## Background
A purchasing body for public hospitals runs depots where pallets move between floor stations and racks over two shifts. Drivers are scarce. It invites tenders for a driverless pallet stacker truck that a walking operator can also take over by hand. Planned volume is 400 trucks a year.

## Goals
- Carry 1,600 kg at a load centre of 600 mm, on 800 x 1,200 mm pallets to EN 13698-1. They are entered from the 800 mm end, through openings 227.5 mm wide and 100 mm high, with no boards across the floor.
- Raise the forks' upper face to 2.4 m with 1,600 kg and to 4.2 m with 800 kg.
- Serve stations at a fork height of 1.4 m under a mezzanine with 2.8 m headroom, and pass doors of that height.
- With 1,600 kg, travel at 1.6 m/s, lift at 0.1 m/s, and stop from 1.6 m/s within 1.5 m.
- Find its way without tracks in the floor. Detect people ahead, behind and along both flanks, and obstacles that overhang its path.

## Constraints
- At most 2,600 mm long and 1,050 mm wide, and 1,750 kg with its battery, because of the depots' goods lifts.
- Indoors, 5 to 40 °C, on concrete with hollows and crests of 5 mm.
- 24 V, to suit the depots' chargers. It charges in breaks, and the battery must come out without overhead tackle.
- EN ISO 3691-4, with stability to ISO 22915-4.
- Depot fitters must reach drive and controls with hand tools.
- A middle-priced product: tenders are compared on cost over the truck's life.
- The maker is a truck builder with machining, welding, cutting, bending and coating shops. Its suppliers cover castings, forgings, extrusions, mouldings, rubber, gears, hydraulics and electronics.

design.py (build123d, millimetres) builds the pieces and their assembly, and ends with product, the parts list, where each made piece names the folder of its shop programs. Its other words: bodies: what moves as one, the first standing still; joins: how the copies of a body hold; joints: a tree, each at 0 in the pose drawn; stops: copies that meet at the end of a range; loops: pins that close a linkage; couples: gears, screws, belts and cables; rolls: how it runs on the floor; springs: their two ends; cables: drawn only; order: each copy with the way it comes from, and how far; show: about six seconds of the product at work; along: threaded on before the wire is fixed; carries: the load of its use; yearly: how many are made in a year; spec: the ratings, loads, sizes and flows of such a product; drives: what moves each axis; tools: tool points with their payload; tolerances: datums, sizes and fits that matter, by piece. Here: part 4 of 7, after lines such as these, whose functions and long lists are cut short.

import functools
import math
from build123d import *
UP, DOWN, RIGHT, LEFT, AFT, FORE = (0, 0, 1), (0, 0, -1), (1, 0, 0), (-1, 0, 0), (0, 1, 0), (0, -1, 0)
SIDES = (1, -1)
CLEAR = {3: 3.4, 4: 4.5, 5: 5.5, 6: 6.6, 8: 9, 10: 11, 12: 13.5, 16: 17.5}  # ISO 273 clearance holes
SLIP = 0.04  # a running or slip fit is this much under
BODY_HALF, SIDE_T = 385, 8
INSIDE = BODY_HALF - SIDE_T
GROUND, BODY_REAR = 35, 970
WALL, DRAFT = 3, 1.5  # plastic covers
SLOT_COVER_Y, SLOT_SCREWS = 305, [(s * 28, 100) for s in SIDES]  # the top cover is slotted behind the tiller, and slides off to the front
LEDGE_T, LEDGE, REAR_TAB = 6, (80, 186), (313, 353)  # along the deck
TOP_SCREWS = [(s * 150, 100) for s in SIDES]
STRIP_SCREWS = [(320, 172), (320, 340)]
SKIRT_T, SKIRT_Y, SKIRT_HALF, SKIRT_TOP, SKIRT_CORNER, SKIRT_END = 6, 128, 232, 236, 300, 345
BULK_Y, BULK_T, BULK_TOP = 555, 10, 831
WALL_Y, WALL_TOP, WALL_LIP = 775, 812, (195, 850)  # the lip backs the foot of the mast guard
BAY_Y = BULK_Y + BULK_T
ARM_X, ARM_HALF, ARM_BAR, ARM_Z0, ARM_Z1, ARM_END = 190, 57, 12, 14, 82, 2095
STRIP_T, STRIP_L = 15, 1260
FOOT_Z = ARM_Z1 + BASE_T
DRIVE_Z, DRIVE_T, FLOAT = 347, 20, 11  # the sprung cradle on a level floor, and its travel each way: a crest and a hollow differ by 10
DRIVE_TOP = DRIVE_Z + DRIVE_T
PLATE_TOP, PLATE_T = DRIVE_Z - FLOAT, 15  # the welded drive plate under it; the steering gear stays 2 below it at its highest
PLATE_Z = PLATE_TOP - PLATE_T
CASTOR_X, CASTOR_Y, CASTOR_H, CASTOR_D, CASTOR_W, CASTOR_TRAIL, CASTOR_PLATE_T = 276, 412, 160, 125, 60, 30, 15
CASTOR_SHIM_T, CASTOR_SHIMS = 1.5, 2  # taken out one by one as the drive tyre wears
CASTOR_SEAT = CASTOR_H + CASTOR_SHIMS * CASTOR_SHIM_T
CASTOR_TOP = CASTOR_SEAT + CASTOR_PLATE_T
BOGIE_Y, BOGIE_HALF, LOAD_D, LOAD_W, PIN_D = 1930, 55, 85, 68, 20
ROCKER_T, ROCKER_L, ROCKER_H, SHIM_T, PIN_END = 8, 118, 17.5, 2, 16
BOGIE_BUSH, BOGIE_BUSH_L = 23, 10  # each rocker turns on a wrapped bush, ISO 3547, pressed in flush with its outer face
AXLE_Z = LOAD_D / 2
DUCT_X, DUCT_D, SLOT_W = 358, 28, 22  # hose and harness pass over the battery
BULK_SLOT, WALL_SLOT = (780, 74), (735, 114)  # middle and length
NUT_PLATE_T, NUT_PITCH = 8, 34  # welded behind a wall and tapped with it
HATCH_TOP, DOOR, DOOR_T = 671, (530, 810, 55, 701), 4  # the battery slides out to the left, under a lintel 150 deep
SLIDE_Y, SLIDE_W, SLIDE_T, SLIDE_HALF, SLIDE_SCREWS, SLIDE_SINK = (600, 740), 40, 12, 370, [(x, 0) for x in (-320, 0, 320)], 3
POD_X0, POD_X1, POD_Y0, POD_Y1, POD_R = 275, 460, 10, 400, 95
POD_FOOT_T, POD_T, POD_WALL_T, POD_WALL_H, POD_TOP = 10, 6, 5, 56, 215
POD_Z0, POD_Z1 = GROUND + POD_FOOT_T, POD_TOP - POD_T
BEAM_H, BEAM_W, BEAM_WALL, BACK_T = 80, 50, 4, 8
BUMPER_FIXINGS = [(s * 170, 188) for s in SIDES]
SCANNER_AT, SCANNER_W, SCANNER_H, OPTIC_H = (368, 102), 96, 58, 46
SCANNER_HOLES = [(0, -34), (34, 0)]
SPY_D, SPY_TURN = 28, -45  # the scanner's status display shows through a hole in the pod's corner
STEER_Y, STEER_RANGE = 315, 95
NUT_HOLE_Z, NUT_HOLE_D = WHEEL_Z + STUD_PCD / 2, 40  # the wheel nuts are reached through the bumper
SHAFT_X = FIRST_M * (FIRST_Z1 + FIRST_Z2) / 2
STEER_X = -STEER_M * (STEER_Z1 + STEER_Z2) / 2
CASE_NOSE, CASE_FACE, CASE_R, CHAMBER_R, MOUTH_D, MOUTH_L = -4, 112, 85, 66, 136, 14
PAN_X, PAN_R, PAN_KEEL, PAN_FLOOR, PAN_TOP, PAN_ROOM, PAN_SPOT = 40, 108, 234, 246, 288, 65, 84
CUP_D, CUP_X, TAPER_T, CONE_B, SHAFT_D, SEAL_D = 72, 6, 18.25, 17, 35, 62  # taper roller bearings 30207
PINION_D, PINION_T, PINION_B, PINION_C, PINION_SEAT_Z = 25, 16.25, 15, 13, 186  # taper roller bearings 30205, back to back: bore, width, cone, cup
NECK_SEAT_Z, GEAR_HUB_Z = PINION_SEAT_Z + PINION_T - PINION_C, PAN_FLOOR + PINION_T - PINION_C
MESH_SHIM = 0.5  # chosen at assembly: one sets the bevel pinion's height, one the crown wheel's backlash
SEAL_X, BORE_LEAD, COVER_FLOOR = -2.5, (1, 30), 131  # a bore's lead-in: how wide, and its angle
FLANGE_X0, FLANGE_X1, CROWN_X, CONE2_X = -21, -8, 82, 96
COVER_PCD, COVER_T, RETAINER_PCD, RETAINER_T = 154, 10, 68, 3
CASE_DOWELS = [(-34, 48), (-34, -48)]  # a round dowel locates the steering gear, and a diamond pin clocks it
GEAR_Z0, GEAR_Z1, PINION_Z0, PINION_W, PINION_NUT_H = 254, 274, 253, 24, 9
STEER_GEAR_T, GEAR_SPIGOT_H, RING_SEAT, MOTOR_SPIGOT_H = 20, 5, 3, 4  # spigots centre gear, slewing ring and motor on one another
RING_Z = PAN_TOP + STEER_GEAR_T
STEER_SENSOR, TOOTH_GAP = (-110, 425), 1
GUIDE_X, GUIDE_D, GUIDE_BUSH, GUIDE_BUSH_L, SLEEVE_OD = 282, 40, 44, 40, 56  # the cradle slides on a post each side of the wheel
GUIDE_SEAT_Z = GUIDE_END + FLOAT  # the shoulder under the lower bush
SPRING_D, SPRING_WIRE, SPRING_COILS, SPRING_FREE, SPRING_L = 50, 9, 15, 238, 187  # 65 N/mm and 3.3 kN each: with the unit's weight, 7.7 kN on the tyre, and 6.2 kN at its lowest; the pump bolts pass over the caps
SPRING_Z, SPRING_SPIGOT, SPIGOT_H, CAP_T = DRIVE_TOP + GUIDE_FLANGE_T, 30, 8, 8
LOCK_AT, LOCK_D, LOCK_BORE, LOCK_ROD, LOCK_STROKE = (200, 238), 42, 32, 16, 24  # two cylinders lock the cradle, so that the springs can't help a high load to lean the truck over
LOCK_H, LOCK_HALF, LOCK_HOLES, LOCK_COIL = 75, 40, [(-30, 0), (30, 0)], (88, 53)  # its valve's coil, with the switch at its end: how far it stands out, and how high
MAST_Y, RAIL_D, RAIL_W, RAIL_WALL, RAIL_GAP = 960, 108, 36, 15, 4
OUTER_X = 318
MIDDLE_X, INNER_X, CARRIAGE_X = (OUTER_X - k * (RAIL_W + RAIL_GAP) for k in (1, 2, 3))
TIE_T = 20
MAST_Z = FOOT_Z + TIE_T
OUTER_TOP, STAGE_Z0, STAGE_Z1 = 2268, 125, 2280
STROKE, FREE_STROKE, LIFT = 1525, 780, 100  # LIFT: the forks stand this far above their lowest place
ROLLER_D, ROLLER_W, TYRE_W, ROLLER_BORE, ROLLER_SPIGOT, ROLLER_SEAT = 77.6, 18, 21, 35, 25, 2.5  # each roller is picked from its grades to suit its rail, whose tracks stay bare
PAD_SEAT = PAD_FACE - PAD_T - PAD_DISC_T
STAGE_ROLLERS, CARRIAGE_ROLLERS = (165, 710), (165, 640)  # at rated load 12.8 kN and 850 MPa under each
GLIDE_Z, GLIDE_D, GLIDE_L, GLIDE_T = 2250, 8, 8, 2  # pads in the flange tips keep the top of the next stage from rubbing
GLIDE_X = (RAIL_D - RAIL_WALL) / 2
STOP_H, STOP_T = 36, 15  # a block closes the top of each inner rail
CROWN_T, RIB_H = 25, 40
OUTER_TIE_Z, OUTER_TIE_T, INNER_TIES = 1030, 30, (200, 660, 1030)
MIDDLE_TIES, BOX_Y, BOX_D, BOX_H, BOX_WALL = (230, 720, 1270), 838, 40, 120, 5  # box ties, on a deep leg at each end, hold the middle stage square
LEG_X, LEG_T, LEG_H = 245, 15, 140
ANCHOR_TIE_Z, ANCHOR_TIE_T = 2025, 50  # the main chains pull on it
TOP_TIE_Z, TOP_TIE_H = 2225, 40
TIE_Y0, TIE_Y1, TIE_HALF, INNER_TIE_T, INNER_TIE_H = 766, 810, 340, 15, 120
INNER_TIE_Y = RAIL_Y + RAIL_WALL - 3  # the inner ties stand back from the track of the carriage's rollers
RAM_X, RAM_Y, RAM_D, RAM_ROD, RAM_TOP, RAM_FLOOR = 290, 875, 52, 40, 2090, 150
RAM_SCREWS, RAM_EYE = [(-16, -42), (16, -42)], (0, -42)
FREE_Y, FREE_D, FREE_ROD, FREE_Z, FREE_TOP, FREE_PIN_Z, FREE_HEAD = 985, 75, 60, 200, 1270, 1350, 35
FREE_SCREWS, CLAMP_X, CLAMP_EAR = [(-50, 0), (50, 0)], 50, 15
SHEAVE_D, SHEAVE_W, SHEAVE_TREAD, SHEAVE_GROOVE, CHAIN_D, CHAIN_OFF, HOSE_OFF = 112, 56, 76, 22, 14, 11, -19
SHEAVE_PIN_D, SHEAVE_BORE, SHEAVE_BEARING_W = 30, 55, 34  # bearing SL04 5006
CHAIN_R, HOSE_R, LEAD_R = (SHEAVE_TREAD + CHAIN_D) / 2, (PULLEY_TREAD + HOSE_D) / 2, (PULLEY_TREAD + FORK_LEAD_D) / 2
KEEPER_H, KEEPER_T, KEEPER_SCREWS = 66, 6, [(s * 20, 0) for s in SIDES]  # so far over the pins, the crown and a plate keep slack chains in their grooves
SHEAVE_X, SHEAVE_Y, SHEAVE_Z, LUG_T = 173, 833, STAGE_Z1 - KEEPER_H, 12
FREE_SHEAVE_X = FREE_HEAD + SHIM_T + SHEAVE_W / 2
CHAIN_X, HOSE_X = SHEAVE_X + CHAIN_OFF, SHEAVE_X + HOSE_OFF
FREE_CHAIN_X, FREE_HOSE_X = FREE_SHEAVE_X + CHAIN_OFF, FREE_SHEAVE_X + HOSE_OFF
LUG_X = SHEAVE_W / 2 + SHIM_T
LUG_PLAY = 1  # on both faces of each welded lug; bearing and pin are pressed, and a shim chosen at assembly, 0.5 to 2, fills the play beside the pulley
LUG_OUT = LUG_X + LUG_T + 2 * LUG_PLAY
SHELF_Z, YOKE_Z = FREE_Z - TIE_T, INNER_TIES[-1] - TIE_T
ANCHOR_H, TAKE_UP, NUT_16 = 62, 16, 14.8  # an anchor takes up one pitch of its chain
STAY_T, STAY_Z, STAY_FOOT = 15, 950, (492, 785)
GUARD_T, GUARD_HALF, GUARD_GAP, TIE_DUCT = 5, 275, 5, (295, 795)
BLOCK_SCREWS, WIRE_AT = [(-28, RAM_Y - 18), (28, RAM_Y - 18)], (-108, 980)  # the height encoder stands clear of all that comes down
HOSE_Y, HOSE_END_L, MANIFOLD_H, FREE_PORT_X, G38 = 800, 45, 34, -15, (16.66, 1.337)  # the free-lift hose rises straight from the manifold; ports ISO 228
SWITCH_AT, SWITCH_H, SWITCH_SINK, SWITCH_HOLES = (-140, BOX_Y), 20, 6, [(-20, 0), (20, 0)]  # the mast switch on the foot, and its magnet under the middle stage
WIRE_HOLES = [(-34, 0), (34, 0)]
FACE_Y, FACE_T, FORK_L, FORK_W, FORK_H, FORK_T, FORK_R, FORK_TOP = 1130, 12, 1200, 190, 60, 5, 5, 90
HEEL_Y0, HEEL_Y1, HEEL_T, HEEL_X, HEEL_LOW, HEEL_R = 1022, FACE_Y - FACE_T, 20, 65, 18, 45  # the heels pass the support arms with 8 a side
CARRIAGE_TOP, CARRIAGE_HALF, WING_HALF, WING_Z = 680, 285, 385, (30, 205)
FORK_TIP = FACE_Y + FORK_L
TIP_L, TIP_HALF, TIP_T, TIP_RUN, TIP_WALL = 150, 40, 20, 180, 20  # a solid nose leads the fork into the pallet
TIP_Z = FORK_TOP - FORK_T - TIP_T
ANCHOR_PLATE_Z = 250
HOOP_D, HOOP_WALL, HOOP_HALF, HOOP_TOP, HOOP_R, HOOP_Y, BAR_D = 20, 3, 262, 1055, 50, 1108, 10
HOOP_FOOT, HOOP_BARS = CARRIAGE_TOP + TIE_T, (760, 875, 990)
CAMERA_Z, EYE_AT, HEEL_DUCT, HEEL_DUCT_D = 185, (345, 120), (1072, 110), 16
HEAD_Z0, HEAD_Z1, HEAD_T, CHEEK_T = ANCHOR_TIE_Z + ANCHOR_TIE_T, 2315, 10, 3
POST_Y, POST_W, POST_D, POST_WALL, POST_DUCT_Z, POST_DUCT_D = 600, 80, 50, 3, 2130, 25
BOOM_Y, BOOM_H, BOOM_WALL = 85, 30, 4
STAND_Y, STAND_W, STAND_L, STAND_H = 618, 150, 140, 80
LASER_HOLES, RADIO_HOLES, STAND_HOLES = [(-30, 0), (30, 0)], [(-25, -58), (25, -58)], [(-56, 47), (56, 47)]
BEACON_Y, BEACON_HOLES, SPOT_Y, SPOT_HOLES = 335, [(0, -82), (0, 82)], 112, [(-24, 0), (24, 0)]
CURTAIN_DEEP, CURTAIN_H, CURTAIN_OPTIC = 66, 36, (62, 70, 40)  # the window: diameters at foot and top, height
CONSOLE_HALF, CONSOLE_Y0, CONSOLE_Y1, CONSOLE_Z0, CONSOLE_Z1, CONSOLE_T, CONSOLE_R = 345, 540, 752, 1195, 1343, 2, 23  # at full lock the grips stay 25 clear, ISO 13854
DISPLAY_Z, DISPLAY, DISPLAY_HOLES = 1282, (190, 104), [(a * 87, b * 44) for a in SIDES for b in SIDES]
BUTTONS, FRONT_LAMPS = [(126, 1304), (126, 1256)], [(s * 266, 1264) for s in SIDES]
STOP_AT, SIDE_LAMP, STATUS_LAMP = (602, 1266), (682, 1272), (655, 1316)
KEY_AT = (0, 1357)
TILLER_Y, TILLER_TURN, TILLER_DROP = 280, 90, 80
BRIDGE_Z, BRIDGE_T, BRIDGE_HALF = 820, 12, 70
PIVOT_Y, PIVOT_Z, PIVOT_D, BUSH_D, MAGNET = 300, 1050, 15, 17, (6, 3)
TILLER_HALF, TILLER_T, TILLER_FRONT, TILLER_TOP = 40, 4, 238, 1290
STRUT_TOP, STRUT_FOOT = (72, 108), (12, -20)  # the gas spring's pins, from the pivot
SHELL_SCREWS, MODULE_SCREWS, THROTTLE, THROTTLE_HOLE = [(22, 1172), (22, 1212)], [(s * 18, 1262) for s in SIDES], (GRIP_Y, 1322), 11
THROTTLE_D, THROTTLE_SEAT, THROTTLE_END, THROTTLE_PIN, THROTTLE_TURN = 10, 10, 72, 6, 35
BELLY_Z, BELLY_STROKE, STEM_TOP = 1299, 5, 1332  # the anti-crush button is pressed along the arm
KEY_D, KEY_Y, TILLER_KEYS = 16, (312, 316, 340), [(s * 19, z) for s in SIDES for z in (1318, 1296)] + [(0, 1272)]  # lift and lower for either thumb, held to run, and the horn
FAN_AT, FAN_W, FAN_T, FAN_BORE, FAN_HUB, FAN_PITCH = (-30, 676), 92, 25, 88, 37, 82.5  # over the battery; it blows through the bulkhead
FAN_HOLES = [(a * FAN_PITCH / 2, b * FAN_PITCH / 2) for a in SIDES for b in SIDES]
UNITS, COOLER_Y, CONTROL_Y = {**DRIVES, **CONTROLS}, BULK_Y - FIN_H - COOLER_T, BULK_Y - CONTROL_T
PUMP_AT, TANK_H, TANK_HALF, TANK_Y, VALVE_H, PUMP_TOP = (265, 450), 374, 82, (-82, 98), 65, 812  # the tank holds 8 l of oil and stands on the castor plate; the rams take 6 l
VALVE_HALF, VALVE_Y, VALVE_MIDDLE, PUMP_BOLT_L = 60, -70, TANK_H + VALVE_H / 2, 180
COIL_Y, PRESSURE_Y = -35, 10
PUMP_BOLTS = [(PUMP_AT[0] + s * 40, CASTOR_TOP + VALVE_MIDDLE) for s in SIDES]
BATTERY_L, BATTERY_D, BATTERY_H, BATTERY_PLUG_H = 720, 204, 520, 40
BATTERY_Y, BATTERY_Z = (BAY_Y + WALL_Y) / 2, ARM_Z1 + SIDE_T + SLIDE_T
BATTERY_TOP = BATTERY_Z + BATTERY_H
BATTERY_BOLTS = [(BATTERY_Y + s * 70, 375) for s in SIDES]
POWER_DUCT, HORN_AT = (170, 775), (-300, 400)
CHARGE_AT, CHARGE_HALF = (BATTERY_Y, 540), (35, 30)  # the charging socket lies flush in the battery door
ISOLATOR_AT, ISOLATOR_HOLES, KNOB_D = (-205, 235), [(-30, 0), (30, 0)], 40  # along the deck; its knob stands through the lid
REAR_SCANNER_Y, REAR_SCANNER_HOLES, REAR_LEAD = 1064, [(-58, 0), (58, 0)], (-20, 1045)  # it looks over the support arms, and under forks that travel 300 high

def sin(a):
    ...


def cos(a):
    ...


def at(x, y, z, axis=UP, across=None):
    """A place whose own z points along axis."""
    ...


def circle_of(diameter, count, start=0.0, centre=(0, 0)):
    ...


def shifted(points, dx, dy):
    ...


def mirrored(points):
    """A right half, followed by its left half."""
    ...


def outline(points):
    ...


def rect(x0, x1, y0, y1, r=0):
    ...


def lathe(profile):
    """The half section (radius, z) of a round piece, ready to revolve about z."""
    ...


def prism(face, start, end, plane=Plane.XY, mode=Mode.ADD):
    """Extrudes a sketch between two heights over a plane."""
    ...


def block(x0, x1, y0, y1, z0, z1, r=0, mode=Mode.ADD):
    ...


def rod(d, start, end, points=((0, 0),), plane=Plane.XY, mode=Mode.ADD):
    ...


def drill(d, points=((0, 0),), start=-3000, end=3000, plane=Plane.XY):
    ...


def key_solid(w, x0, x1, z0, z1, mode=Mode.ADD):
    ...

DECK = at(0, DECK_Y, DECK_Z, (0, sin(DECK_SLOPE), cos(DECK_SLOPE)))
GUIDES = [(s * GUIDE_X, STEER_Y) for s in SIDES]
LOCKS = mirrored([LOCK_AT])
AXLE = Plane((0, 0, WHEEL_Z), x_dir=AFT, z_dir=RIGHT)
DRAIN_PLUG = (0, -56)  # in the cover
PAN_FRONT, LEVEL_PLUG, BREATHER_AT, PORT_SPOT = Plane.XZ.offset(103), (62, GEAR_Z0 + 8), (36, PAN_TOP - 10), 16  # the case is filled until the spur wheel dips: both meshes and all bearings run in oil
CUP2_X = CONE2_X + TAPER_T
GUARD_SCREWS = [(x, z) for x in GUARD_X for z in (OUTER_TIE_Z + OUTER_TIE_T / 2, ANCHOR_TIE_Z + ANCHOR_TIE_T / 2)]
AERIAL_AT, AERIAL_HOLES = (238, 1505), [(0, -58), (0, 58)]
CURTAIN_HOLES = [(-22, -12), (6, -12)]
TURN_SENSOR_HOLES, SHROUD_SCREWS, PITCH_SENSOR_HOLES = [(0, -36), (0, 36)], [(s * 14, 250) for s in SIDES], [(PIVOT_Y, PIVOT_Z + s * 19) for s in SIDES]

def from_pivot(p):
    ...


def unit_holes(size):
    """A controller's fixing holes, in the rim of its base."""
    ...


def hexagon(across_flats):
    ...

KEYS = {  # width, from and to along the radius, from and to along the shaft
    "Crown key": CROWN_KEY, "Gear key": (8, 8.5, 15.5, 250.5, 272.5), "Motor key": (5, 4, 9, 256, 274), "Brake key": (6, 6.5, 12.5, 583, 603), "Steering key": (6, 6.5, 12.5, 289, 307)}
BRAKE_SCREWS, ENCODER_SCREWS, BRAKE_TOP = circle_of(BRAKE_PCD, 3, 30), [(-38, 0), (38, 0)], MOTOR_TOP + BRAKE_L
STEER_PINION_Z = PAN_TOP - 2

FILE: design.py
def make_gearmotor_shaft():
    with BuildPart() as shaft:
        rod(20, STEER_PINION_Z + 1, 320)
        rod(25, STEER_PINION_Z + PINION_W, 390)
        rod(40, 390, 400)
        key_solid(*KEYS["Steering key"], Mode.SUBTRACT)
        drill(6, start=0, end=STEER_PINION_Z + 17)
    return shaft.part


def make_steering_sensor():
    with BuildPart() as sensor:
        rod(12, RING_Z + TOOTH_GAP, DRIVE_TOP)
        prism(hexagon(17), DRIVE_TOP, DRIVE_TOP + 5)
        rod(11, DRIVE_TOP, DRIVE_TOP + 25)
    return sensor.part


# ================================================================ bought hydraulics
PORT_Z, FREE_PORT_Z, COLLAR, TANK_NECK = MAST_Z + 17, 400, 35, 110
PIPE_DIP, PIPE_FLAT, PIPE_RAMP = 8, 12, 25  # each ram's pipe dips under the chain anchor: how deep, half the flat's length, and each ramp's


def make_ram_barrel():
    with BuildPart() as barrel:
        rod(RAM_D, MAST_Z, RAM_TOP)
        block(-RAM_D / 2 + 1, RAM_D / 2 - 1, -54, 0, MAST_Z, MAST_Z + 12, 6)
        block(-14, 14, -54, 0, ANCHOR_TIE_Z - 14, ANCHOR_TIE_Z - 2, 6)  # the top eye floats on a shoulder screw
        drill(13, [RAM_EYE], ANCHOR_TIE_Z - 14, ANCHOR_TIE_Z)
        rod(20, -34, 34, [(0, PORT_Z)], Plane.YZ)  # G3/8 port with its hose-break valve
        drill(RAM_ROD + 4, start=RAM_FLOOR, end=RAM_FLOOR + COLLAR + STROKE)
        drill(RAM_ROD + 0.1, start=RAM_FLOOR + 1, end=RAM_TOP)
        drill(CLEAR[8], RAM_SCREWS)
    return barrel.part


def make_ram_plunger():
    with BuildPart() as plunger:
        rod(RAM_ROD, RAM_FLOOR, STAGE_Z1)
        rod(RAM_ROD + 3.9, RAM_FLOOR, RAM_FLOOR + COLLAR)
        drill(12, start=STAGE_Z1 - 28, end=STAGE_Z1)
    return plunger.part


def make_free_barrel():
    floor = FREE_Z + 40
    with BuildPart() as barrel:
        rod(FREE_D, FREE_Z, FREE_TOP)
        block(-62, 62, -20, 20, FREE_Z, FREE_Z + 12, 8)
        rod(20, 30, 46, [(0, FREE_PORT_Z)], Plane.YZ)
        drill(FREE_ROD + 4, start=floor, end=floor + COLLAR + FREE_STROKE)
        drill(FREE_ROD + 0.1, start=floor + 1, end=FREE_TOP)
        drill(CLEAR[8], FREE_SCREWS)
    return barrel.part


def make_free_plunger():
    floor = FREE_Z + 40
    with BuildPart() as plunger:
        rod(FREE_ROD, floor, FREE_PIN_Z - 30)
        rod(FREE_ROD + 3.9, floor, floor + COLLAR)
        prism(rect(-32, 32, FREE_PIN_Z - 40, FREE_PIN_Z + KEEPER_H, 12), -FREE_HEAD, FREE_HEAD, Plane.YZ)
        drill(8, KEEPER_SCREWS, FREE_PIN_Z + KEEPER_H - 18, FREE_PIN_Z + KEEPER_H)
        drill(SHEAVE_PIN_D, [(0, FREE_PIN_Z)], plane=Plane.YZ)
    return plunger.part


def make_chain_anchor(plate):
    """Its stud passes a plate whose top is z = 0, with a nut on each side."""
    with BuildPart() as anchor:
        block(-12, 12, -10, 10, NUT_16 + TAKE_UP + 3, ANCHOR_H, 2)
        rod(16, -plate - 19, NUT_16 + TAKE_UP + 3)
        rod(6, -14, 14, [(0, ANCHOR_H - 9)], Plane.YZ)
    return anchor.part


def make_distributor():
    with BuildPart() as valve:
        block(-40, 40, HOSE_Y - 14, RAM_Y + 22, MAST_Z, MAST_Z + MANIFOLD_H, 2)
        for port in HOSE_ENDS:
            drill(G38[0], start=-14, end=0, plane=Plane(port))
        drill(CLEAR[6], BLOCK_SCREWS)
    return valve.part


def make_hose_end():
    """Swaged on its hose; it seats on z = 0."""
    with BuildPart() as end:
        rod(G38[0], -12, 0)
        extrude(hexagon(22), 8)
        rod(19, 8, HOSE_END_L)
    return end.part


def make_lock_body():
    """Its piston pushes oil from one side to the other, as long as the valve is held open."""
    middle, (reach, height) = LOCK_H / 2, LOCK_COIL
    with BuildPart() as body:
        block(-LOCK_HALF, LOCK_HALF, -LOCK_D / 2, LOCK_D / 2, 0, LOCK_H, 8)
        rod(24, -reach, -LOCK_HALF, [(0, height)], Plane.YZ)
        rod(32, 13 - reach, -LOCK_HALF - 4, [(0, height)], Plane.YZ)  # the switch stands out beyond the coil
        drill(LOCK_BORE + 0.1, start=middle - 6 - LOCK_STROKE / 2, end=middle + 6 + LOCK_STROKE / 2)
        drill(LOCK_ROD + 0.1)
        drill(CLEAR[8], LOCK_HOLES)
    return body.part


def make_lock_rod():
    foot, top = PLATE_TOP - DRIVE_TOP, LOCK_H + LOCK_STROKE
    with BuildPart() as plunger:
        rod(12, foot - 16, foot)
        rod(LOCK_ROD, foot, top)
        rod(LOCK_BORE, LOCK_H / 2 - 6, LOCK_H / 2 + 6)
        prism(hexagon(8), top - 7, top, mode=Mode.SUBTRACT)
    return plunger.part


def make_oil_tank():
    half, (front, rear) = TANK_HALF, TANK_Y
    with BuildPart() as tank:
        block(-half, half, front, rear, 0, TANK_H, 25)
        fillet(tank.faces().sort_by(Axis.Z)[-1].edges(), 12)
        rod(36, TANK_H - 60, TANK_H + 18, [(-58, front - 8)])  # filler with breather
        block(4 - half, half - 4, front + 4, rear - 4, 4, TANK_H - 8, 22, Mode.SUBTRACT)
        drill(TANK_NECK, start=TANK_H - 9, end=TANK_H)
    return tank.part


def make_pump_unit():
    """The valve block, with the gear pump underneath and the motor on top."""
    top, back, bolts = PUMP_TOP - CASTOR_TOP, BULK_Y - PUMP_AT[1], shifted(PUMP_BOLTS, -PUMP_AT[0], -CASTOR_TOP)
    with BuildPart() as pump:
        block(-VALVE_HALF, VALVE_HALF, VALVE_Y, back, TANK_H, TANK_H + VALVE_H, 3)
        rod(TANK_NECK, TANK_H - 10, TANK_H)  # the tank's neck sits over this spigot
        block(-32, 32, -28, 28, TANK_H - 95, TANK_H - 10, 14)  # gear pump
        rod(18, 20, TANK_H - 95)  # suction pipe
        rod(36, -VALVE_HALF - 55, -VALVE_HALF, [(COIL_Y, VALVE_MIDDLE)], Plane.YZ)  # the lowering valve's coil
        rod(22, VALVE_HALF, 104, [(-45, VALVE_MIDDLE)], Plane.YZ)  # G1/2 pressure port with its elbow
        drill(14, [(PRESSURE_Y, VALVE_MIDDLE)], -VALVE_HALF, 12 - VALVE_HALF, Plane.YZ)  # gauge port
        drill(CLEAR[10], bolts, plane=Plane.XZ)
        drill(18, bolts, PUMP_BOLT_L - BULK_T - back, -VALVE_Y, Plane.XZ)
        revolve(lathe([(0, TANK_H + VALVE_H), (58, TANK_H + VALVE_H), (75, TANK_H + VALVE_H + 15), (75, top - 30), (70, top - 28), (70, top, 8), (0, top)]))
        rod(14, -86, -50, [(-k * 22, top - 70) for k in (1, 2, 3)], Plane.YZ)  # terminals
        block(-70, -20, -76, -10, top - 84, top - 56, 4)
    return pump.part


def make_pressure_sensor():
    with BuildPart() as sensor:
        rod(14, -10, 0)
        extrude(hexagon(22), 9)
        rod(21, 9, 55)
    return sensor.part


# ================================================================ bought electrics
def make_battery():
    (y, z), (a, b) = CHARGE_AT, CHARGE_HALF
    with BuildPart() as battery:
        block(-BODY_HALF, BATTERY_L - BODY_HALF, BATTERY_Y - BATTERY_D / 2, BATTERY_Y + BATTERY_D / 2, BATTERY_Z, BATTERY_TOP, 8)
        block(POWER_DUCT[0] - 40, POWER_DUCT[0] + 40, BATTERY_Y - 55, BATTERY_Y + 55, BATTERY_TOP, BATTERY_TOP + BATTERY_PLUG_H, 5)  # keyed 640 A plug
        drill(10, BATTERY_BOLTS, -BODY_HALF, 20 - BODY_HALF, Plane.YZ)  # they take the pulling eyes too
        prism(rect(y - a, y + a, z - b, z + b, 5), -BODY_HALF - DOOR_T, -BODY_HALF, Plane.YZ)  # charging socket with a sprung flap
    return battery.part


def make_isolator_body():
    """Hangs under z = 0."""
    with BuildPart() as body:
        block(-40, 40, -30, 30, -80, 0, 6)
        rod(KNOB_D, 0, LEDGE_T + WALL)
        revolve(lathe([(0, -20), (10, -20), (10, -4), (7, -4), (7, LEDGE_T + WALL), (0, LEDGE_T + WALL)]), mode=Mode.SUBTRACT)  # for the knob's stem and collar
        drill(6, ISOLATOR_HOLES, -12, 0)
    return body.part


def make_isolator_knob():
    """Struck, it parts the battery from everything; it is pulled up again by hand."""
    deck, r = LEDGE_T + WALL, KNOB_D / 2
    with BuildPart() as knob:
        revolve(lathe([(0, -8), (10, -8), (10, -4), (7, -4), (7, deck + 14), (r, deck + 14, 1.5), (r, deck + 30, 10), (0, deck + 30)]))
    return knob.part


def make_controller(size):
    """A case on a base with a fixing rim; its keyed sockets and studs face the front."""
    w, h, depth = size
    with BuildPart() as unit:
        block(-w / 2, w / 2, -h / 2, h / 2, 0, 5, 4)
        block(2 - w / 2, w / 2 - 2, 14 - h / 2, h / 2 - 14, 5, depth - 10, 6)
        for s in SIDES:
            block(8 - w / 2, w / 2 - 8, s * h / 4 - 9, s * h / 4 + 9, depth - 10, depth, 3)
        drill(CLEAR[5], unit_holes(size))
    return unit.part


def make_fan_frame():
    """It blows toward -z, past the struts that hold its motor."""
    with BuildPart() as frame:
        block(-FAN_W / 2, FAN_W / 2, -FAN_W / 2, FAN_W / 2, 0, FAN_T, 4)
        drill(FAN_BORE)
        drill(CLEAR[4], FAN_HOLES)
        rod(FAN_HUB, 0, 3)
        rod(8, 3, FAN_T - 4)
        with PolarLocations(0, 2, angular_range=180):
            Box(FAN_BORE + 2, 4, 3, align=(Align.CENTER, Align.CENTER, Align.MIN))
    return frame.part


def make_fan_rotor():
    with BuildPart() as rotor:
        rod(FAN_HUB, 3.5, FAN_T - 0.5)
        with PolarLocations(0.33 * FAN_BORE, 7):
            with Locations((0, 0, FAN_T / 2 + 1.5)):
                Box(0.3 * FAN_BORE, 22, 1.5, rotation=(55, 0, 0))  # flat blades
        drill(8.1, start=0, end=FAN_T - 4)
    return rotor.part


def make_horn():
    with BuildPart() as horn:
        block(-12, 12, -12, 45, 0, 3, 5)
        rod(70, 3, 30, [(0, 55)])
        drill(CLEAR[6])
    return horn.part


SCANNER_CORNER = Plane(at(0, 0, -SCANNER_H / 2, (cos(SPY_TURN), sin(SPY_TURN), 0), UP)).offset(57)


def make_scanner_case():
    """Hangs from z = 0; its outer corner is flat, for the display."""
    half = SCANNER_W / 2
    with BuildPart() as case:
        block(-half, half, -half, half, -SCANNER_H, 0, 14)
        split(bisect_by=SCANNER_CORNER, keep=Keep.BOTTOM)
        drill(5, SCANNER_HOLES, -12, 0)
    return case.part


def make_scanner_display():
    with BuildPart() as display:
        prism(rect(-18, 18, -9, 9, 3), 0, 2, SCANNER_CORNER)
    return display.part


def make_scanner_window():
    with BuildPart() as window:
        revolve(lathe([(0, -SCANNER_H), (36, -SCANNER_H), (44, -SCANNER_H - OPTIC_H + 6), (44, -SCANNER_H - OPTIC_H, 3), (0, -SCANNER_H - OPTIC_H)]))
    return window.part


def make_curtain_scanner():
    half = SCANNER_W / 2
    with BuildPart() as case:
        block(-half, half, -CURTAIN_DEEP / 2, CURTAIN_DEEP / 2, -CURTAIN_H, 0, 6)
        for s in SIDES:
            drill(5, CURTAIN_HOLES, s * (half - 10), s * half, Plane.YZ)
    return case.part


def make_curtain_window():
    foot, top, height = CURTAIN_OPTIC
    with BuildPart() as window:
        revolve(lathe([(0, -CURTAIN_H), (foot / 2, -CURTAIN_H), (top / 2, -CURTAIN_H - height + 6), (top / 2, -CURTAIN_H - height, 3), (0, -CURTAIN_H - height)]))
    return window.part


def make_rear_scanner():
    with BuildPart() as scanner:
        block(-68, 68, -20, 20, 0, 5, 6)
        block(-46, 46, -46, 46, 0, 22, 12)
        rod(76, 22, 50, [(0, 5)])
        drill(CLEAR[6], REAR_SCANNER_HOLES)
    return scanner.part


def make_tip_sensor():
    """It looks along +z, from 1 mm inside the fork's nose."""
    with BuildPart() as sensor:
        rod(12, -30, TIP_WALL - 1)
        extrude(hexagon(17), -5)
    return sensor.part


def make_laser_case():
    with BuildPart() as case:
        block(-49, 49, -48, 48, 0, 58, 16)
        fillet(case.faces().sort_by(Axis.Z)[-1].edges(), 10)
        rod(84, 58, 80)
        drill(5, LASER_HOLES, 0, 12)
    return case.part


def make_laser_window():
    with BuildPart() as window:
        revolve(lathe([(0, 80), (39, 80), (35, 104), (38, 130, 4), (0, 130)]))
    return window.part


def make_radio():
    with BuildPart() as radio:
        block(-40, 40, -68, -14, -62, 0, 5)
        drill(4, RADIO_HOLES, -10, 0)
    return radio.part


def make_beacon_base():
    with BuildPart() as base:
        block(-34, 34, -92, 92, 0, 8, 30)
        drill(CLEAR[4], BEACON_HOLES)
    return base.part


def make_beacon_dome():
    with BuildPart() as dome:
        block(-33, 33, -73, 73, 8, 64, 32)
        fillet(dome.faces().sort_by(Axis.Z)[-1].edges(), 26)
    return dome.part


SPOT_AIM, SPOT_KNUCKLE = at(0, -70, 88, (0, -cos(38), -sin(38))), (-12, 46)


def make_spot_case():
    ribs = [p for z in (3, 11, 19) for p in ((54, z), (51, z + 0.5), (51, z + 3.5), (54, z + 4))]
    with BuildPart() as lamp:
        block(-32, 32, -14, 14, 0, 4, 4)
        prism(outline([(-12, 2), (12, 2), (0, 50, 10), (-48, 104), (-62, 86), (-22, 44, 10)]), -14, 14, Plane.YZ)
        revolve(SPOT_AIM * lathe([(0, -26), (44, -26, 10), (54, 0), *ribs, (54, 36, 4), (42, 36), (42, 32), (0, 32)]), Axis(SPOT_AIM.position, Plane(SPOT_AIM).z_dir))
        rod(30, -18, 18, [SPOT_KNUCKLE], Plane.YZ)  # it is aimed about this knuckle
        prism(Pos(*SPOT_KNUCKLE) * hexagon(13), -23, 23, Plane.YZ)
        drill(CLEAR[4], SPOT_HOLES, -1, 5)
    return lamp.part


def make_spot_lens():
    with BuildPart() as lens:
        revolve(lathe([(0, 32), (42, 32), (42, 36), (25, 39, 60), (0, 39)]))
        with Locations(*[(x, y, 34.5) for x, y in circle_of(38, 3, 90)]):
            Sphere(10, arc_size1=0, align=None)  # a dome over each LED
    return lens.part


def make_aerial():
    with BuildPart() as aerial:
        block(-28, 28, -68, 68, 0, 16, 6)
        drill(4, AERIAL_HOLES, 0, 10)
    return aerial.part


def make_display_case():
    with BuildPart() as case:
        block(-DISPLAY[0] / 2, DISPLAY[0] / 2, -DISPLAY[1] / 2, DISPLAY[1] / 2, 0, 6, 6)
        block(-77, 77, -41, 41, -30, 0, 4)
        block(-72, 72, -34, 34, 4, 6, mode=Mode.SUBTRACT)
        drill(CLEAR[4], DISPLAY_HOLES)
    return case.part


def make_display_glass():
    with BuildPart() as glass:
        block(-72, 72, -34, 34, 4, 5.5)
    return glass.part


def make_panel_unit(d, height, edge):
    """A lamp or button for a 22 mm panel hole; the panel's face is z = 0."""
    with BuildPart() as unit:
        revolve(lathe([(0, -42), (10, -42), (10, -13), (11, -13), (11, 0), (d / 2, 0), (d / 2, height, edge), (0, height)]))
    return unit.part


def make_stop_head():
    with BuildPart() as head:
        revolve(lathe([(0, 2), (14.5, 2), (14.5, 12), (9, 12), (9, 21), (20, 21, 1.5), (20, 40, 10), (0, 40)]))
    return head.part


def make_switch_key():
    """The lock's barrel, with the key in it."""
    with BuildPart() as key:
        rod(19, 9, 11)
        prism(outline(mirrored([(4, 10), (4, 16), (12, 20, 3), (12, 42, 8)])), -1.2, 1.2, Plane.YZ)
    return key.part


def make_wire_encoder():
    with BuildPart() as encoder:
        block(-42, 42, -12, 12, 0, 4, 5)
        block(-24, 24, -35, 35, 0, 58, 8)
        drill(CLEAR[6], WIRE_HOLES)
    return encoder.part


def make_mast_switch():
    """The switch, or the coded magnet that faces it while the mast is down."""
    with BuildPart() as switch:
        block(-28, 28, -13, 13, 0, SWITCH_H, 3)
        drill(CLEAR[5], SWITCH_HOLES)
        drill(10, SWITCH_HOLES, SWITCH_H - SWITCH_SINK, SWITCH_H)
    return switch.part


def make_fork_sensor(half_w, half_h, depth, holes, d, nose):
    """The pallet camera or a pallet switch; it looks through the face plate, along -z."""
    with BuildPart() as sensor:
        block(-max(half_w, holes[1][0] + 9), max(half_w, holes[1][0] + 9), -max(half_h, holes[1][1] + 9), max(half_h, holes[1][1] + 9), 0, 4, 5)
        block(-half_w, half_w, -half_h, half_h, 4, depth, 5)
        rod(nose, -8, 0)
        drill(CLEAR[d], holes)
    return sensor.part


CAMERA_HOLES, EYE_HOLES = [(-60, 0), (60, 0)], [(0, -32), (0, 32)]


def make_pitch_sensor():
    with BuildPart() as sensor:
        revolve(lathe([(9, 0), (25, 0), (25, 10), (14, 10), (12, 14), (0, 14), (0, 1), (9, 1)]))
        drill(CLEAR[4], shifted(PITCH_SENSOR_HOLES, -PIVOT_Y, -PIVOT_Z))
    return sensor.part


STRUT_L = math.dist(STRUT_TOP, STRUT_FOOT)


def make_strut_tube():
    with BuildPart() as tube:
        rod(14, -3, 3, plane=Plane.YZ)
        block(-3, 3, -5, 5, 0, 15)
        rod(15, 14, 88)
        drill(6.1, start=17, end=88)
        drill(8.1, plane=Plane.YZ)
    return tube.part


def make_strut_rod():
    with BuildPart() as plunger:
        rod(14, -3, 3, [(0, STRUT_L)], Plane.YZ)
        block(-3, 3, -5, 5, STRUT_L - 14, STRUT_L)
        rod(6, 54, STRUT_L - 12)
        drill(8.1, [(0, STRUT_L)], plane=Plane.YZ)
    return plunger.part


def make_switch_module():
    with BuildPart() as module:
        block(-30, 30, TILLER_FRONT + TILLER_T, 300, 1240, BELLY_Z - BELLY_STROKE)
        block(-20, 20, 250, 285, 1290, STEM_TOP)
        block(-24, 24, 250, 285, STEM_TOP - 3, STEM_TOP)  # the button's spring holds it up against this head
        block(-30, 30, 291, KEY_Y[0], 1260, 1330)
        drill(THROTTLE_D + 0.05, [THROTTLE], plane=Plane.YZ)
        drill(14.2, [THROTTLE], -5.1, 5.1, Plane.YZ)
        drill(4, MODULE_SCREWS, -254, -240, Plane.XZ)
    return module.part


def make_key_pad():
    """A rubber mat over the module's contacts; its keys stand through the back shell."""
    back, face, top = KEY_Y
    with BuildPart() as pad:
        block(-30, 30, back, face, 1260, 1330)
        rod(KEY_D, -top, -face, TILLER_KEYS, Plane.XZ)
        fillet([e for f in pad.faces().group_by(Axis.Y)[-1] for e in f.edges()], 2)
    return pad.part


THROTTLE_PINS = [(0, s * (THROTTLE_END - THROTTLE_SEAT + THROTTLE_PIN)) for s in SIDES]


def make_throttle_shaft():
    """The module's spring brings it back to neutral."""
    with BuildPart() as shaft:
        rod(THROTTLE_D - SLIP, -THROTTLE_END, THROTTLE_END)
        rod(14, -5, 5)
        drill(2, THROTTLE_PINS, plane=Plane.XZ)
    return shaft.part


def make_belly_button():
    (y, z), r = THROTTLE, THROTTLE_D / 2 + 0.5
    with BuildPart() as button:
        prism(outline([(224, BELLY_Z, 8), (289, BELLY_Z), (289, 1362, 10), (232, 1362, 30)]), -46, 46, Plane.YZ)
        chamfer([e for f in button.faces().filter_by(Axis.X) for e in f.edges()], 5)
        block(-20.1, 20.1, 249.9, 285.1, BELLY_Z, STEM_TOP, mode=Mode.SUBTRACT)
        block(-24.5, 24.5, 249.9, 285.1, STEM_TOP - 3, STEM_TOP + BELLY_STROKE + 1, mode=Mode.SUBTRACT)
        prism(rect(y - r, y + r, z - r, z + r + BELLY_STROKE, r - 0.01), -50, 50, Plane.YZ, Mode.SUBTRACT)
    return button.part


# ================================================================ the load
PALLET_L, PALLET_W, BOARD_22, BLOCK_H = 1200, 800, 22, 78


def make_pallet():
    """EN 13698-1; its origin lies under the cross boards, where the forks bear."""
    runners, rows = [(-400, -300), (-72.5, 72.5), (300, 400)], [(0, 145), (527.5, 672.5), (1055, PALLET_L)]
    with BuildPart() as pallet:
        for x0, x1 in runners:
            block(x0, x1, 0, PALLET_L, -BLOCK_H - BOARD_22, -BLOCK_H)
            for y0, y1 in rows:
                block(x0, x1, y0, y1, -BLOCK_H, 0)
        for y0, y1 in rows:
            block(-PALLET_W / 2, PALLET_W / 2, y0, y1, 0, BOARD_22)
        for x0, x1 in [(-400, -255), (-214, -114), (-72.5, 72.5), (114, 214), (255, 400)]:
            block(x0, x1, 0, PALLET_L, BOARD_22, 2 * BOARD_22)
    return pallet.part


def make_sheet_stack():
    with BuildPart() as stack:
        for k in range(4):
            block(-345 + 6 * (k % 2), 345 - 6 * (k % 2), 30, 1130 - 8 * k, 11 * k, 11 * k + 11)
        for y in (330, 900):  # straps
            block(-347, 347, y - 8, y + 8, 0, 45)
    return stack.part


# ================================================================ where each copy stands
def sides(x, t):
    """A flat piece drawn in y and z: right from x outward, and left."""
    return [at(x, 0, 0, RIGHT), at(-x - t, 0, 0, RIGHT)]


def handed(z, t):
    """A flat piece drawn in plan: right, and turned over for the left."""
    return [at(0, 0, z), at(0, 0, z + t, DOWN, LEFT)]


def wall_at(y):
    """A flat piece drawn in x and z, whose thickness runs forward from y."""
    return at(0, y, 0, FORE)


def on(place, points, z=0, flip=False):
    """Places on a face, at height z of its own frame; flipped ones point the other way."""
    return [place * at(x, y, z, DOWN if flip else UP) for x, y in points]


def both_ways(place, z):
    """Two places back to back on an axle, z from its middle and looking outward."""
    return [place * at(0, 0, s * z, (0, 0, s)) for s in SIDES]


def outward(x, points, z=0):
    return [at(s * x, y, h + z, (s, 0, 0)) for s in SIDES for y, h in points]


FLOOR, RAISED = Location(), Pos(0, 0, LIFT)
UNIT = Pos(0, STEER_Y, 0)
HUB, UPRIGHT, STEERER = UNIT * AXLE.location, UNIT * Pos(SHAFT_X, 0, 0), UNIT * Pos(STEER_X, 0, 0)
BOGIES = [at(s * ARM_X, BOGIE_Y, AXLE_Z, RIGHT) for s in SIDES]
LOAD_AXLES = [b * Pos(k * BOGIE_HALF, 0, 0) for b in BOGIES for k in SIDES]
CASTORS = [Pos(s * CASTOR_X, CASTOR_Y, CASTOR_H) for s in SIDES]
CASTOR_AXLES = [c * at(0, CASTOR_TRAIL, CASTOR_D / 2 - CASTOR_H, RIGHT) for c in CASTORS]
RAMS, FREE_RAM = [Pos(s * RAM_X, RAM_Y, 0) for s in SIDES], Pos(0, FREE_Y, 0)
LOCK_PLACES = [at(x, y, DRIVE_TOP, UP, (s, 0, 0)) for s, (x, y) in zip(SIDES, LOCKS)]
SWITCH_PAIR = [Pos(*SWITCH_AT, MAST_Z), at(*SWITCH_AT, MIDDLE_TIES[0] - BOX_H / 2, DOWN)]
HOSE_ENDS = [at(40, HOSE_Y, PORT_Z, RIGHT, UP), Pos(FREE_PORT_X, HOSE_Y, MAST_Z + MANIFOLD_H)]
CROSSHEAD = at(0, FREE_Y, FREE_PIN_Z + LIFT / 2, RIGHT)
SHEAVES = outward(SHEAVE_X, [(SHEAVE_Y, SHEAVE_Z)]) + outward(FREE_SHEAVE_X, [(FREE_Y, FREE_PIN_Z)], LIFT / 2)
PULLEYS, KEEPER = (1, 2, 4), FREE_RAM * Pos(0, 0, FREE_PIN_Z + KEEPER_H + LIFT / 2)  # the sheaves that have a pulley beside them
RAILS = [at(s * x, MAST_Y, 0, UP, (0, s, 0)) for x in (OUTER_X, MIDDLE_X, INNER_X) for s in SIDES]
RAIL_STOPS = [r * wall_at(RAIL_WALL + STOP_T) for r in RAILS[4:]]
PINION_BEARINGS = [UPRIGHT * at(0, 0, NECK_SEAT_Z + PINION_C, DOWN), UPRIGHT * Pos(0, 0, PAN_FLOOR - PINION_C)]
BATTERY_DOOR, ISOLATOR = at(-BODY_HALF - DOOR_T, 0, 0, RIGHT), DECK * Pos(*ISOLATOR_AT, -WALL - LEDGE_T)
ROLLERS = [p for x in (MIDDLE_X, INNER_X) for p in outward(x, [(MAST_Y, z) for z in STAGE_ROLLERS])] + outward(CARRIAGE_X, [(MAST_Y, z) for z in CARRIAGE_ROLLERS], LIFT)
ANCHORS = [at(s * x, y, z) for x, y, z in ((CHAIN_X, SHEAVE_Y - CHAIN_R, HEAD_Z0), (CHAIN_X, SHEAVE_Y + CHAIN_R, FREE_Z), (FREE_CHAIN_X, FREE_Y - CHAIN_R, YOKE_Z + TIE_T),
                                           (FREE_CHAIN_X, FREE_Y + CHAIN_R, ANCHOR_PLATE_Z + TIE_T + LIFT)) for s in SIDES]
SCANNERS = [at(SCANNER_AT[0], SCANNER_AT[1], POD_Z1), at(-SCANNER_AT[0], SCANNER_AT[1], POD_Z1, UP, FORE)]
PANEL, COOLER_FACE, CONTROL_FACE, BEHIND_FACE = wall_at(CONSOLE_Y0), wall_at(COOLER_Y), wall_at(CONTROL_Y), RAISED * wall_at(HEEL_Y1)
FAN = at(FAN_AT[0], BAY_Y, FAN_AT[1], AFT)
STAND, COLUMN, PUMP = Pos(0, STAND_Y, HEAD_Z1), Pos(0, TILLER_Y, 0), Pos(*PUMP_AT, CASTOR_TOP)
BEACON, SPOT = Pos(0, BEACON_Y, HEAD_Z1), Pos(0, SPOT_Y, HEAD_Z1)
PIVOT, THROTTLE_AXIS = at(0, PIVOT_Y, PIVOT_Z, RIGHT), at(0, *THROTTLE, RIGHT)
ENCODER, TURN_SENSOR = UNIT * Pos(0, 0, BRAKE_TOP), COLUMN * at(0, 0, BRIDGE_Z - BRIDGE_T, DOWN)
COVER_SLEEVES, GUARD_SLEEVES = on(DECK, TOP_SCREWS + mirrored(STRIP_SCREWS) + SLOT_SCREWS), on(wall_at(TIE_Y0), GUARD_SCREWS, GUARD_T)
STRUT_PINS = [at(0, *from_pivot(p), RIGHT) for p in (STRUT_TOP, STRUT_FOOT)]
STRUT_WAY = (0, (STRUT_FOOT[0] - STRUT_TOP[0]) / STRUT_L, (STRUT_FOOT[1] - STRUT_TOP[1]) / STRUT_L)
STRUT = at(0, *from_pivot(STRUT_TOP), STRUT_WAY)
PANEL_UNITS = {"Push button": on(PANEL, BUTTONS), "Indicator": on(PANEL, FRONT_LAMPS) + outward(CONSOLE_HALF, [SIDE_LAMP]), "Status lamp": outward(CONSOLE_HALF, [STATUS_LAMP]),
               "Stop button body": outward(CONSOLE_HALF, [STOP_AT]), "Key switch": on(PANEL, [KEY_AT])}
ARM_SLOT = ARM_HALF - ARM_BAR

PLACES = {
    # chassis
    "Side plate": sides(INSIDE, SIDE_T)[:1], "Hatch plate": sides(INSIDE, SIDE_T)[1:], "Skirt": [FLOOR], "Bulkhead": [wall_at(BAY_Y)], "Rear wall": [wall_at(WALL_Y + SIDE_T)], "Battery floor": [Pos(0, 0, ARM_Z1)],

    "Mast base": [Pos(0, 0, ARM_Z1)], "Drive plate": [Pos(0, 0, PLATE_Z)], "Castor plate": handed(CASTOR_SEAT, CASTOR_PLATE_T),
    "Battery slide": [Pos(0, y, ARM_Z1 + SIDE_T) for y in SLIDE_Y], "Battery door": [BATTERY_DOOR],
    "Nut plate": outward(INSIDE - NUT_PLATE_T, [STAY_FOOT]) + on(wall_at(SKIRT_Y + SKIRT_T + NUT_PLATE_T), BUMPER_FIXINGS),
    "Bulkhead edging": on(wall_at(BAY_Y), mirrored([(DUCT_X, BULK_SLOT[0])])), "Wall edging": on(wall_at(WALL_Y + SIDE_T), mirrored([(DUCT_X, WALL_SLOT[0])])),
    "Front ledge": [DECK * Pos(0, 0, -WALL - LEDGE_T)], "Rear tab": [DECK * p for p in handed(-WALL - LEDGE_T, LEDGE_T)],
    "Arm bar": [at(s * ARM_X + x, 0, 0, RIGHT) for s in SIDES for x in (ARM_SLOT, -ARM_HALF)],
    "Arm strip": [Pos(s * ARM_X, y, z) for s in SIDES for y, z in ((BAY_Y, ARM_Z1 - STRIP_T), (BAY_Y - 30, ARM_Z0))],
    "Arm tip": [Pos(s * ARM_X, 0, ARM_Z1 - STRIP_T) for s in SIDES],
    # passive wheels
    "Rocker": [p for b in BOGIES for p in both_ways(b, LOAD_W / 2 + SHIM_T)], "Bogie pin": BOGIES, "Wheel pin": LOAD_AXLES, "Load wheel": LOAD_AXLES,
    "Bogie bush": [p for b in BOGIES for p in both_ways(b, LOAD_W / 2 + SHIM_T + ROCKER_T - BOGIE_BUSH_L)],
    "Load bearing inner": [p for a in LOAD_AXLES for p in both_ways(a, LOAD_W / 2 - 14)], "Load bearing outer": [p for a in LOAD_AXLES for p in both_ways(a, LOAD_W / 2 - 14)],
    "Wheel shim": [p for a in LOAD_AXLES for p in both_ways(a, LOAD_W / 2)], "Castor top": CASTORS, "Castor fork": CASTORS, "Castor wheel": CASTOR_AXLES,
    "Castor shim": [c * Pos(0, 0, k * CASTOR_SHIM_T) for c in CASTORS for k in range(CASTOR_SHIMS)],
    # bumper
    "Pod foot": handed(GROUND, POD_FOOT_T), "Pod top": handed(POD_Z1, POD_T), "Pod wall": handed(POD_Z0, POD_WALL_H), "Pod brow": handed(POD_Z1 - POD_WALL_H, POD_WALL_H),
    "Pod cheek": sides(POD_X0 - POD_T, POD_T), "Pod end": [wall_at(POD_Y1 + POD_T), at(0, POD_Y1, 0, AFT, LEFT)],
    "Bumper beam": [at(POD_T - POD_X0, SKIRT_Y - BACK_T - BEAM_W / 2, POD_Z0 + BEAM_H / 2, RIGHT)], "Bumper back": [wall_at(SKIRT_Y)],
    "Blanking plug": on(wall_at(SKIRT_Y), [(0, NUT_HOLE_Z)], BACK_T),
    "Corner scanner": SCANNERS, "Corner window": SCANNERS, "Corner display": SCANNERS, "Right cowl": [FLOOR], "Left cowl": [FLOOR],
    # suspension
    "Guide sleeve": on(FLOOR, GUIDES), "Guide bush": on(FLOOR, GUIDES, GUIDE_SEAT_Z) + on(FLOOR, GUIDES, PLATE_TOP - GUIDE_BUSH_L), "Drive cradle": [Pos(0, 0, DRIVE_Z)], "Guide post": on(FLOOR, GUIDES),
    "Drive spring": on(FLOOR, GUIDES, SPRING_Z), "Spring cap": on(FLOOR, GUIDES, SPRING_Z + SPRING_L), "Lock body": LOCK_PLACES, "Lock rod": LOCK_PLACES,
    # drive and steering unit
    "Gear case": [UNIT], "Case cover": [HUB], "Cover O-ring": [HUB * Pos(0, 0, 106)], "Wheel seal": [HUB * Pos(0, 0, SEAL_X)],
    "Oil plug": on(HUB, [DRAIN_PLUG], CASE_FACE + COVER_T) + on(UNIT * PAN_FRONT.location, [LEVEL_PLUG]), "Breather": on(UNIT * PAN_FRONT.location, [BREATHER_AT]),
    "Taper cup": [HUB * Pos(0, 0, CUP_X), HUB * at(0, 0, CUP2_X, DOWN)], "Taper cone": [HUB * Pos(0, 0, CUP_X), HUB * at(0, 0, CUP2_X, DOWN)],
    "Wheel shaft": [HUB], "Crown key": [HUB], "Crown wheel": [HUB], "Crown spacer": [HUB], "Shaft washer": [HUB * Pos(0, 0, CONE2_X + CONE_B)], "Drive rim": [HUB], "Drive tyre": [HUB],
    "Crown shim": [HUB * Pos(0, 0, CUP_X + TAPER_T)], "Pinion shim": [UPRIGHT * Pos(0, 0, PINION_SEAT_Z - MESH_SHIM)],
    "Bevel pinion": [UPRIGHT], "Pinion bearing inner": PINION_BEARINGS, "Pinion bearing outer": PINION_BEARINGS, "Cup spacer": [UPRIGHT],
    "Pinion spacer": [UPRIGHT], "Bearing retainer": [UPRIGHT * Pos(0, 0, PAN_FLOOR)], "Gear key": [UPRIGHT], "Gear wheel": [UPRIGHT], "Pinion nut": [UPRIGHT * Pos(0, 0, GEAR_Z1)],
    "Diamond pin": on(UNIT, CASE_DOWELS[1:], PAN_TOP),
    "Steering gear": [UNIT * Pos(0, 0, PAN_TOP)], "Slewing outer": [UNIT], "Slewing inner": [UNIT], "Nose seal": [UNIT * at(0, 0, RING_Z + GEAR_SPIGOT_H, DOWN)],
    "Motor stator": [UNIT], "Motor rotor": [UNIT], "Motor seal": [UNIT * at(0, 0, 299, DOWN)], "Motor key": [UNIT], "Motor pinion": [UNIT * Pos(0, 0, PINION_Z0)], "Motor circlip": [UNIT * Pos(0, 0, PINION_Z0 - 1)],
    "Brake key": [UNIT], "Brake disc": [UNIT], "Brake body": [UNIT], "Encoder case": [ENCODER], "Encoder hub": [ENCODER],
    "Gearmotor case": [STEERER], "Gearmotor shaft": [STEERER], "Steering key": [STEERER], "Steering pinion": [STEERER * Pos(0, 0, STEER_PINION_Z)],
    "Pinion washer": [STEERER * Pos(0, 0, STEER_PINION_Z - 3)], "Steering sensor": [Pos(*STEER_SENSOR, 0)],
    # mast
    "Outer rail": RAILS[:2], "Stage rail": RAILS[2:], "Rail stop": RAIL_STOPS, "Glide pad": [r * at(s * GLIDE_X, RAIL_W, GLIDE_Z, AFT) for r in RAILS[:4] for s in SIDES],
    "Mast foot": [Pos(0, 0, FOOT_Z)], "Outer tie": [Pos(0, 0, OUTER_TIE_Z)], "Anchor tie": [Pos(0, 0, ANCHOR_TIE_Z)], "Stay block": outward(OUTER_X, [(MAST_Y, STAY_Z)]), "Stay": sides(BODY_HALF, STAY_T),
    "Middle tie": [at(-LEG_X, BOX_Y, z, RIGHT) for z in MIDDLE_TIES], "Tie leg": [Pos(0, 0, z) * p for p in sides(LEG_X, LEG_T) for z in MIDDLE_TIES],
    "Middle crown": [Pos(0, 0, STAGE_Z1)], "Crown rib": [at(0, RAM_Y - 8, STAGE_Z1 + CROWN_T, FORE)],
    "Sheave lug": [at(s * SHEAVE_X + x, SHEAVE_Y, SHEAVE_Z, RIGHT) for s in SIDES for x in (LUG_X + LUG_PLAY, -LUG_X - LUG_PLAY - LUG_T)],
    "Inner tie": [at(0, INNER_TIE_Y, z, FORE) for z in INNER_TIES], "Inner top tie": [at(0, INNER_TIE_Y, TOP_TIE_Z, FORE)], "Inner shelf": [Pos(0, 0, SHELF_Z)], "Inner yoke": [Pos(0, 0, YOKE_Z)],
    "Ram cap": [FREE_RAM * Pos(0, 0, YOKE_Z)], "Shoulder screw": [p for r in RAMS for p in on(r, [RAM_EYE], ANCHOR_TIE_Z, True)],
    "Roller pin": ROLLERS, "Side pad": ROLLERS, "Pad disc": [p * Pos(0, 0, PAD_SEAT) for p in ROLLERS], **{f"Roller {ring}": [p * Pos(0, 0, ROLLER_SEAT) for p in ROLLERS] for ring in ("inner", "tyre")},
    "Sheave": SHEAVES, "Sheave pin": SHEAVES[:2], "Crosshead pin": [CROSSHEAD], "Hose pulley": [SHEAVES[k - 1] for k in PULLEYS], "Chain keeper": [KEEPER],
    **{f"Sheave bearing {ring}": [s * Pos(0, 0, SHEAVE_W / 2 - SHEAVE_BEARING_W) for s in SHEAVES] for ring in ("inner", "outer")},
    "Sheave shim": [s * Pos(0, 0, SHEAVE_W / 2) for s in SHEAVES], "Lug shim": [s * Pos(0, 0, -LUG_X - LUG_PLAY) for s in SHEAVES[:2]], "Sheave spacer": SHEAVES,
    "Sheave circlip": [p for s in SHEAVES[:2] for p in both_ways(s, LUG_OUT)] + both_ways(CROSSHEAD, FREE_SHEAVE_X + LUG_X),
    "Ram barrel": RAMS, "Ram plunger": RAMS, "Free barrel": [FREE_RAM], "Free plunger": [FREE_RAM * Pos(0, 0, LIFT / 2)], "Long anchor": ANCHORS[:2], "Chain anchor": ANCHORS[2:], "Distributor": [FLOOR],
    "Height encoder": [Pos(*WIRE_AT, MAST_Z)], "Mast switch": SWITCH_PAIR[:1], "Hose end": HOSE_ENDS,
    "Switch magnet": SWITCH_PAIR[1:], "Mast guard": [wall_at(TIE_Y0)], "Guard sleeve": GUARD_SLEEVES, "Aerial": on(wall_at(TIE_Y0), [AERIAL_AT], GUARD_T),
    # carriage
    "Roller plate": [RAISED * p for p in sides(CARRIAGE_X - RAIL_WALL, RAIL_WALL)], "Heel": [RAISED * p for x in (ARM_X + HEEL_X, ARM_X - HEEL_X - HEEL_T) for p in sides(x, HEEL_T)],
    "Face plate": [RAISED * wall_at(FACE_Y)], "Carriage top": [Pos(0, 0, CARRIAGE_TOP + LIFT)], "Anchor plate": [Pos(0, 0, ANCHOR_PLATE_Z + LIFT)], "Fork": [Pos(s * ARM_X, 0, LIFT) for s in SIDES],
    "Fork nose": [Pos(s * ARM_X, 0, TIP_Z + LIFT) for s in SIDES], "Tip sensor": [at(s * ARM_X, FORK_TIP - TIP_WALL, TIP_Z + TIP_T / 2 + LIFT, AFT) for s in SIDES],
    "Backrest hoop": [Pos(0, HOOP_Y, LIFT)], "Backrest bar": [at(0, HOOP_Y + (HOOP_D + BAR_D) / 2, z + LIFT, RIGHT) for z in HOOP_BARS],
    "Heel grommet": [RAISED * p * Pos(*HEEL_DUCT) for x in (ARM_X + HEEL_X, ARM_X - HEEL_X - HEEL_T) for p in sides(x, HEEL_T)],
    "Pallet camera": on(BEHIND_FACE, [(0, CAMERA_Z)]), "Pallet switch": on(BEHIND_FACE, mirrored([EYE_AT])),
    "Pallet": [Pos(0, FACE_Y + 5, FORK_TOP + LIFT)], "Sheet stack": [Pos(0, FACE_Y + 5, FORK_TOP + LIFT + 2 * BOARD_22)],
    # sensor head
    "Head frame": [Pos(0, 0, HEAD_Z0), Pos(0, 0, HEAD_Z1 - HEAD_T)], "Head cheek": handed(HEAD_Z0 + HEAD_T, HEAD_Z1 - HEAD_Z0 - 2 * HEAD_T), "Head post": [Pos(0, POST_Y + POST_D / 2, HEAD_Z0 + HEAD_T)],
    "Boom": [at(0, POST_Y, HEAD_Z1 - BOOM_H / 2, FORE)], "Boom gusset": [at(-3, 0, 0, RIGHT)], "Scanner hood": [FLOOR], "Laser stand": [STAND],
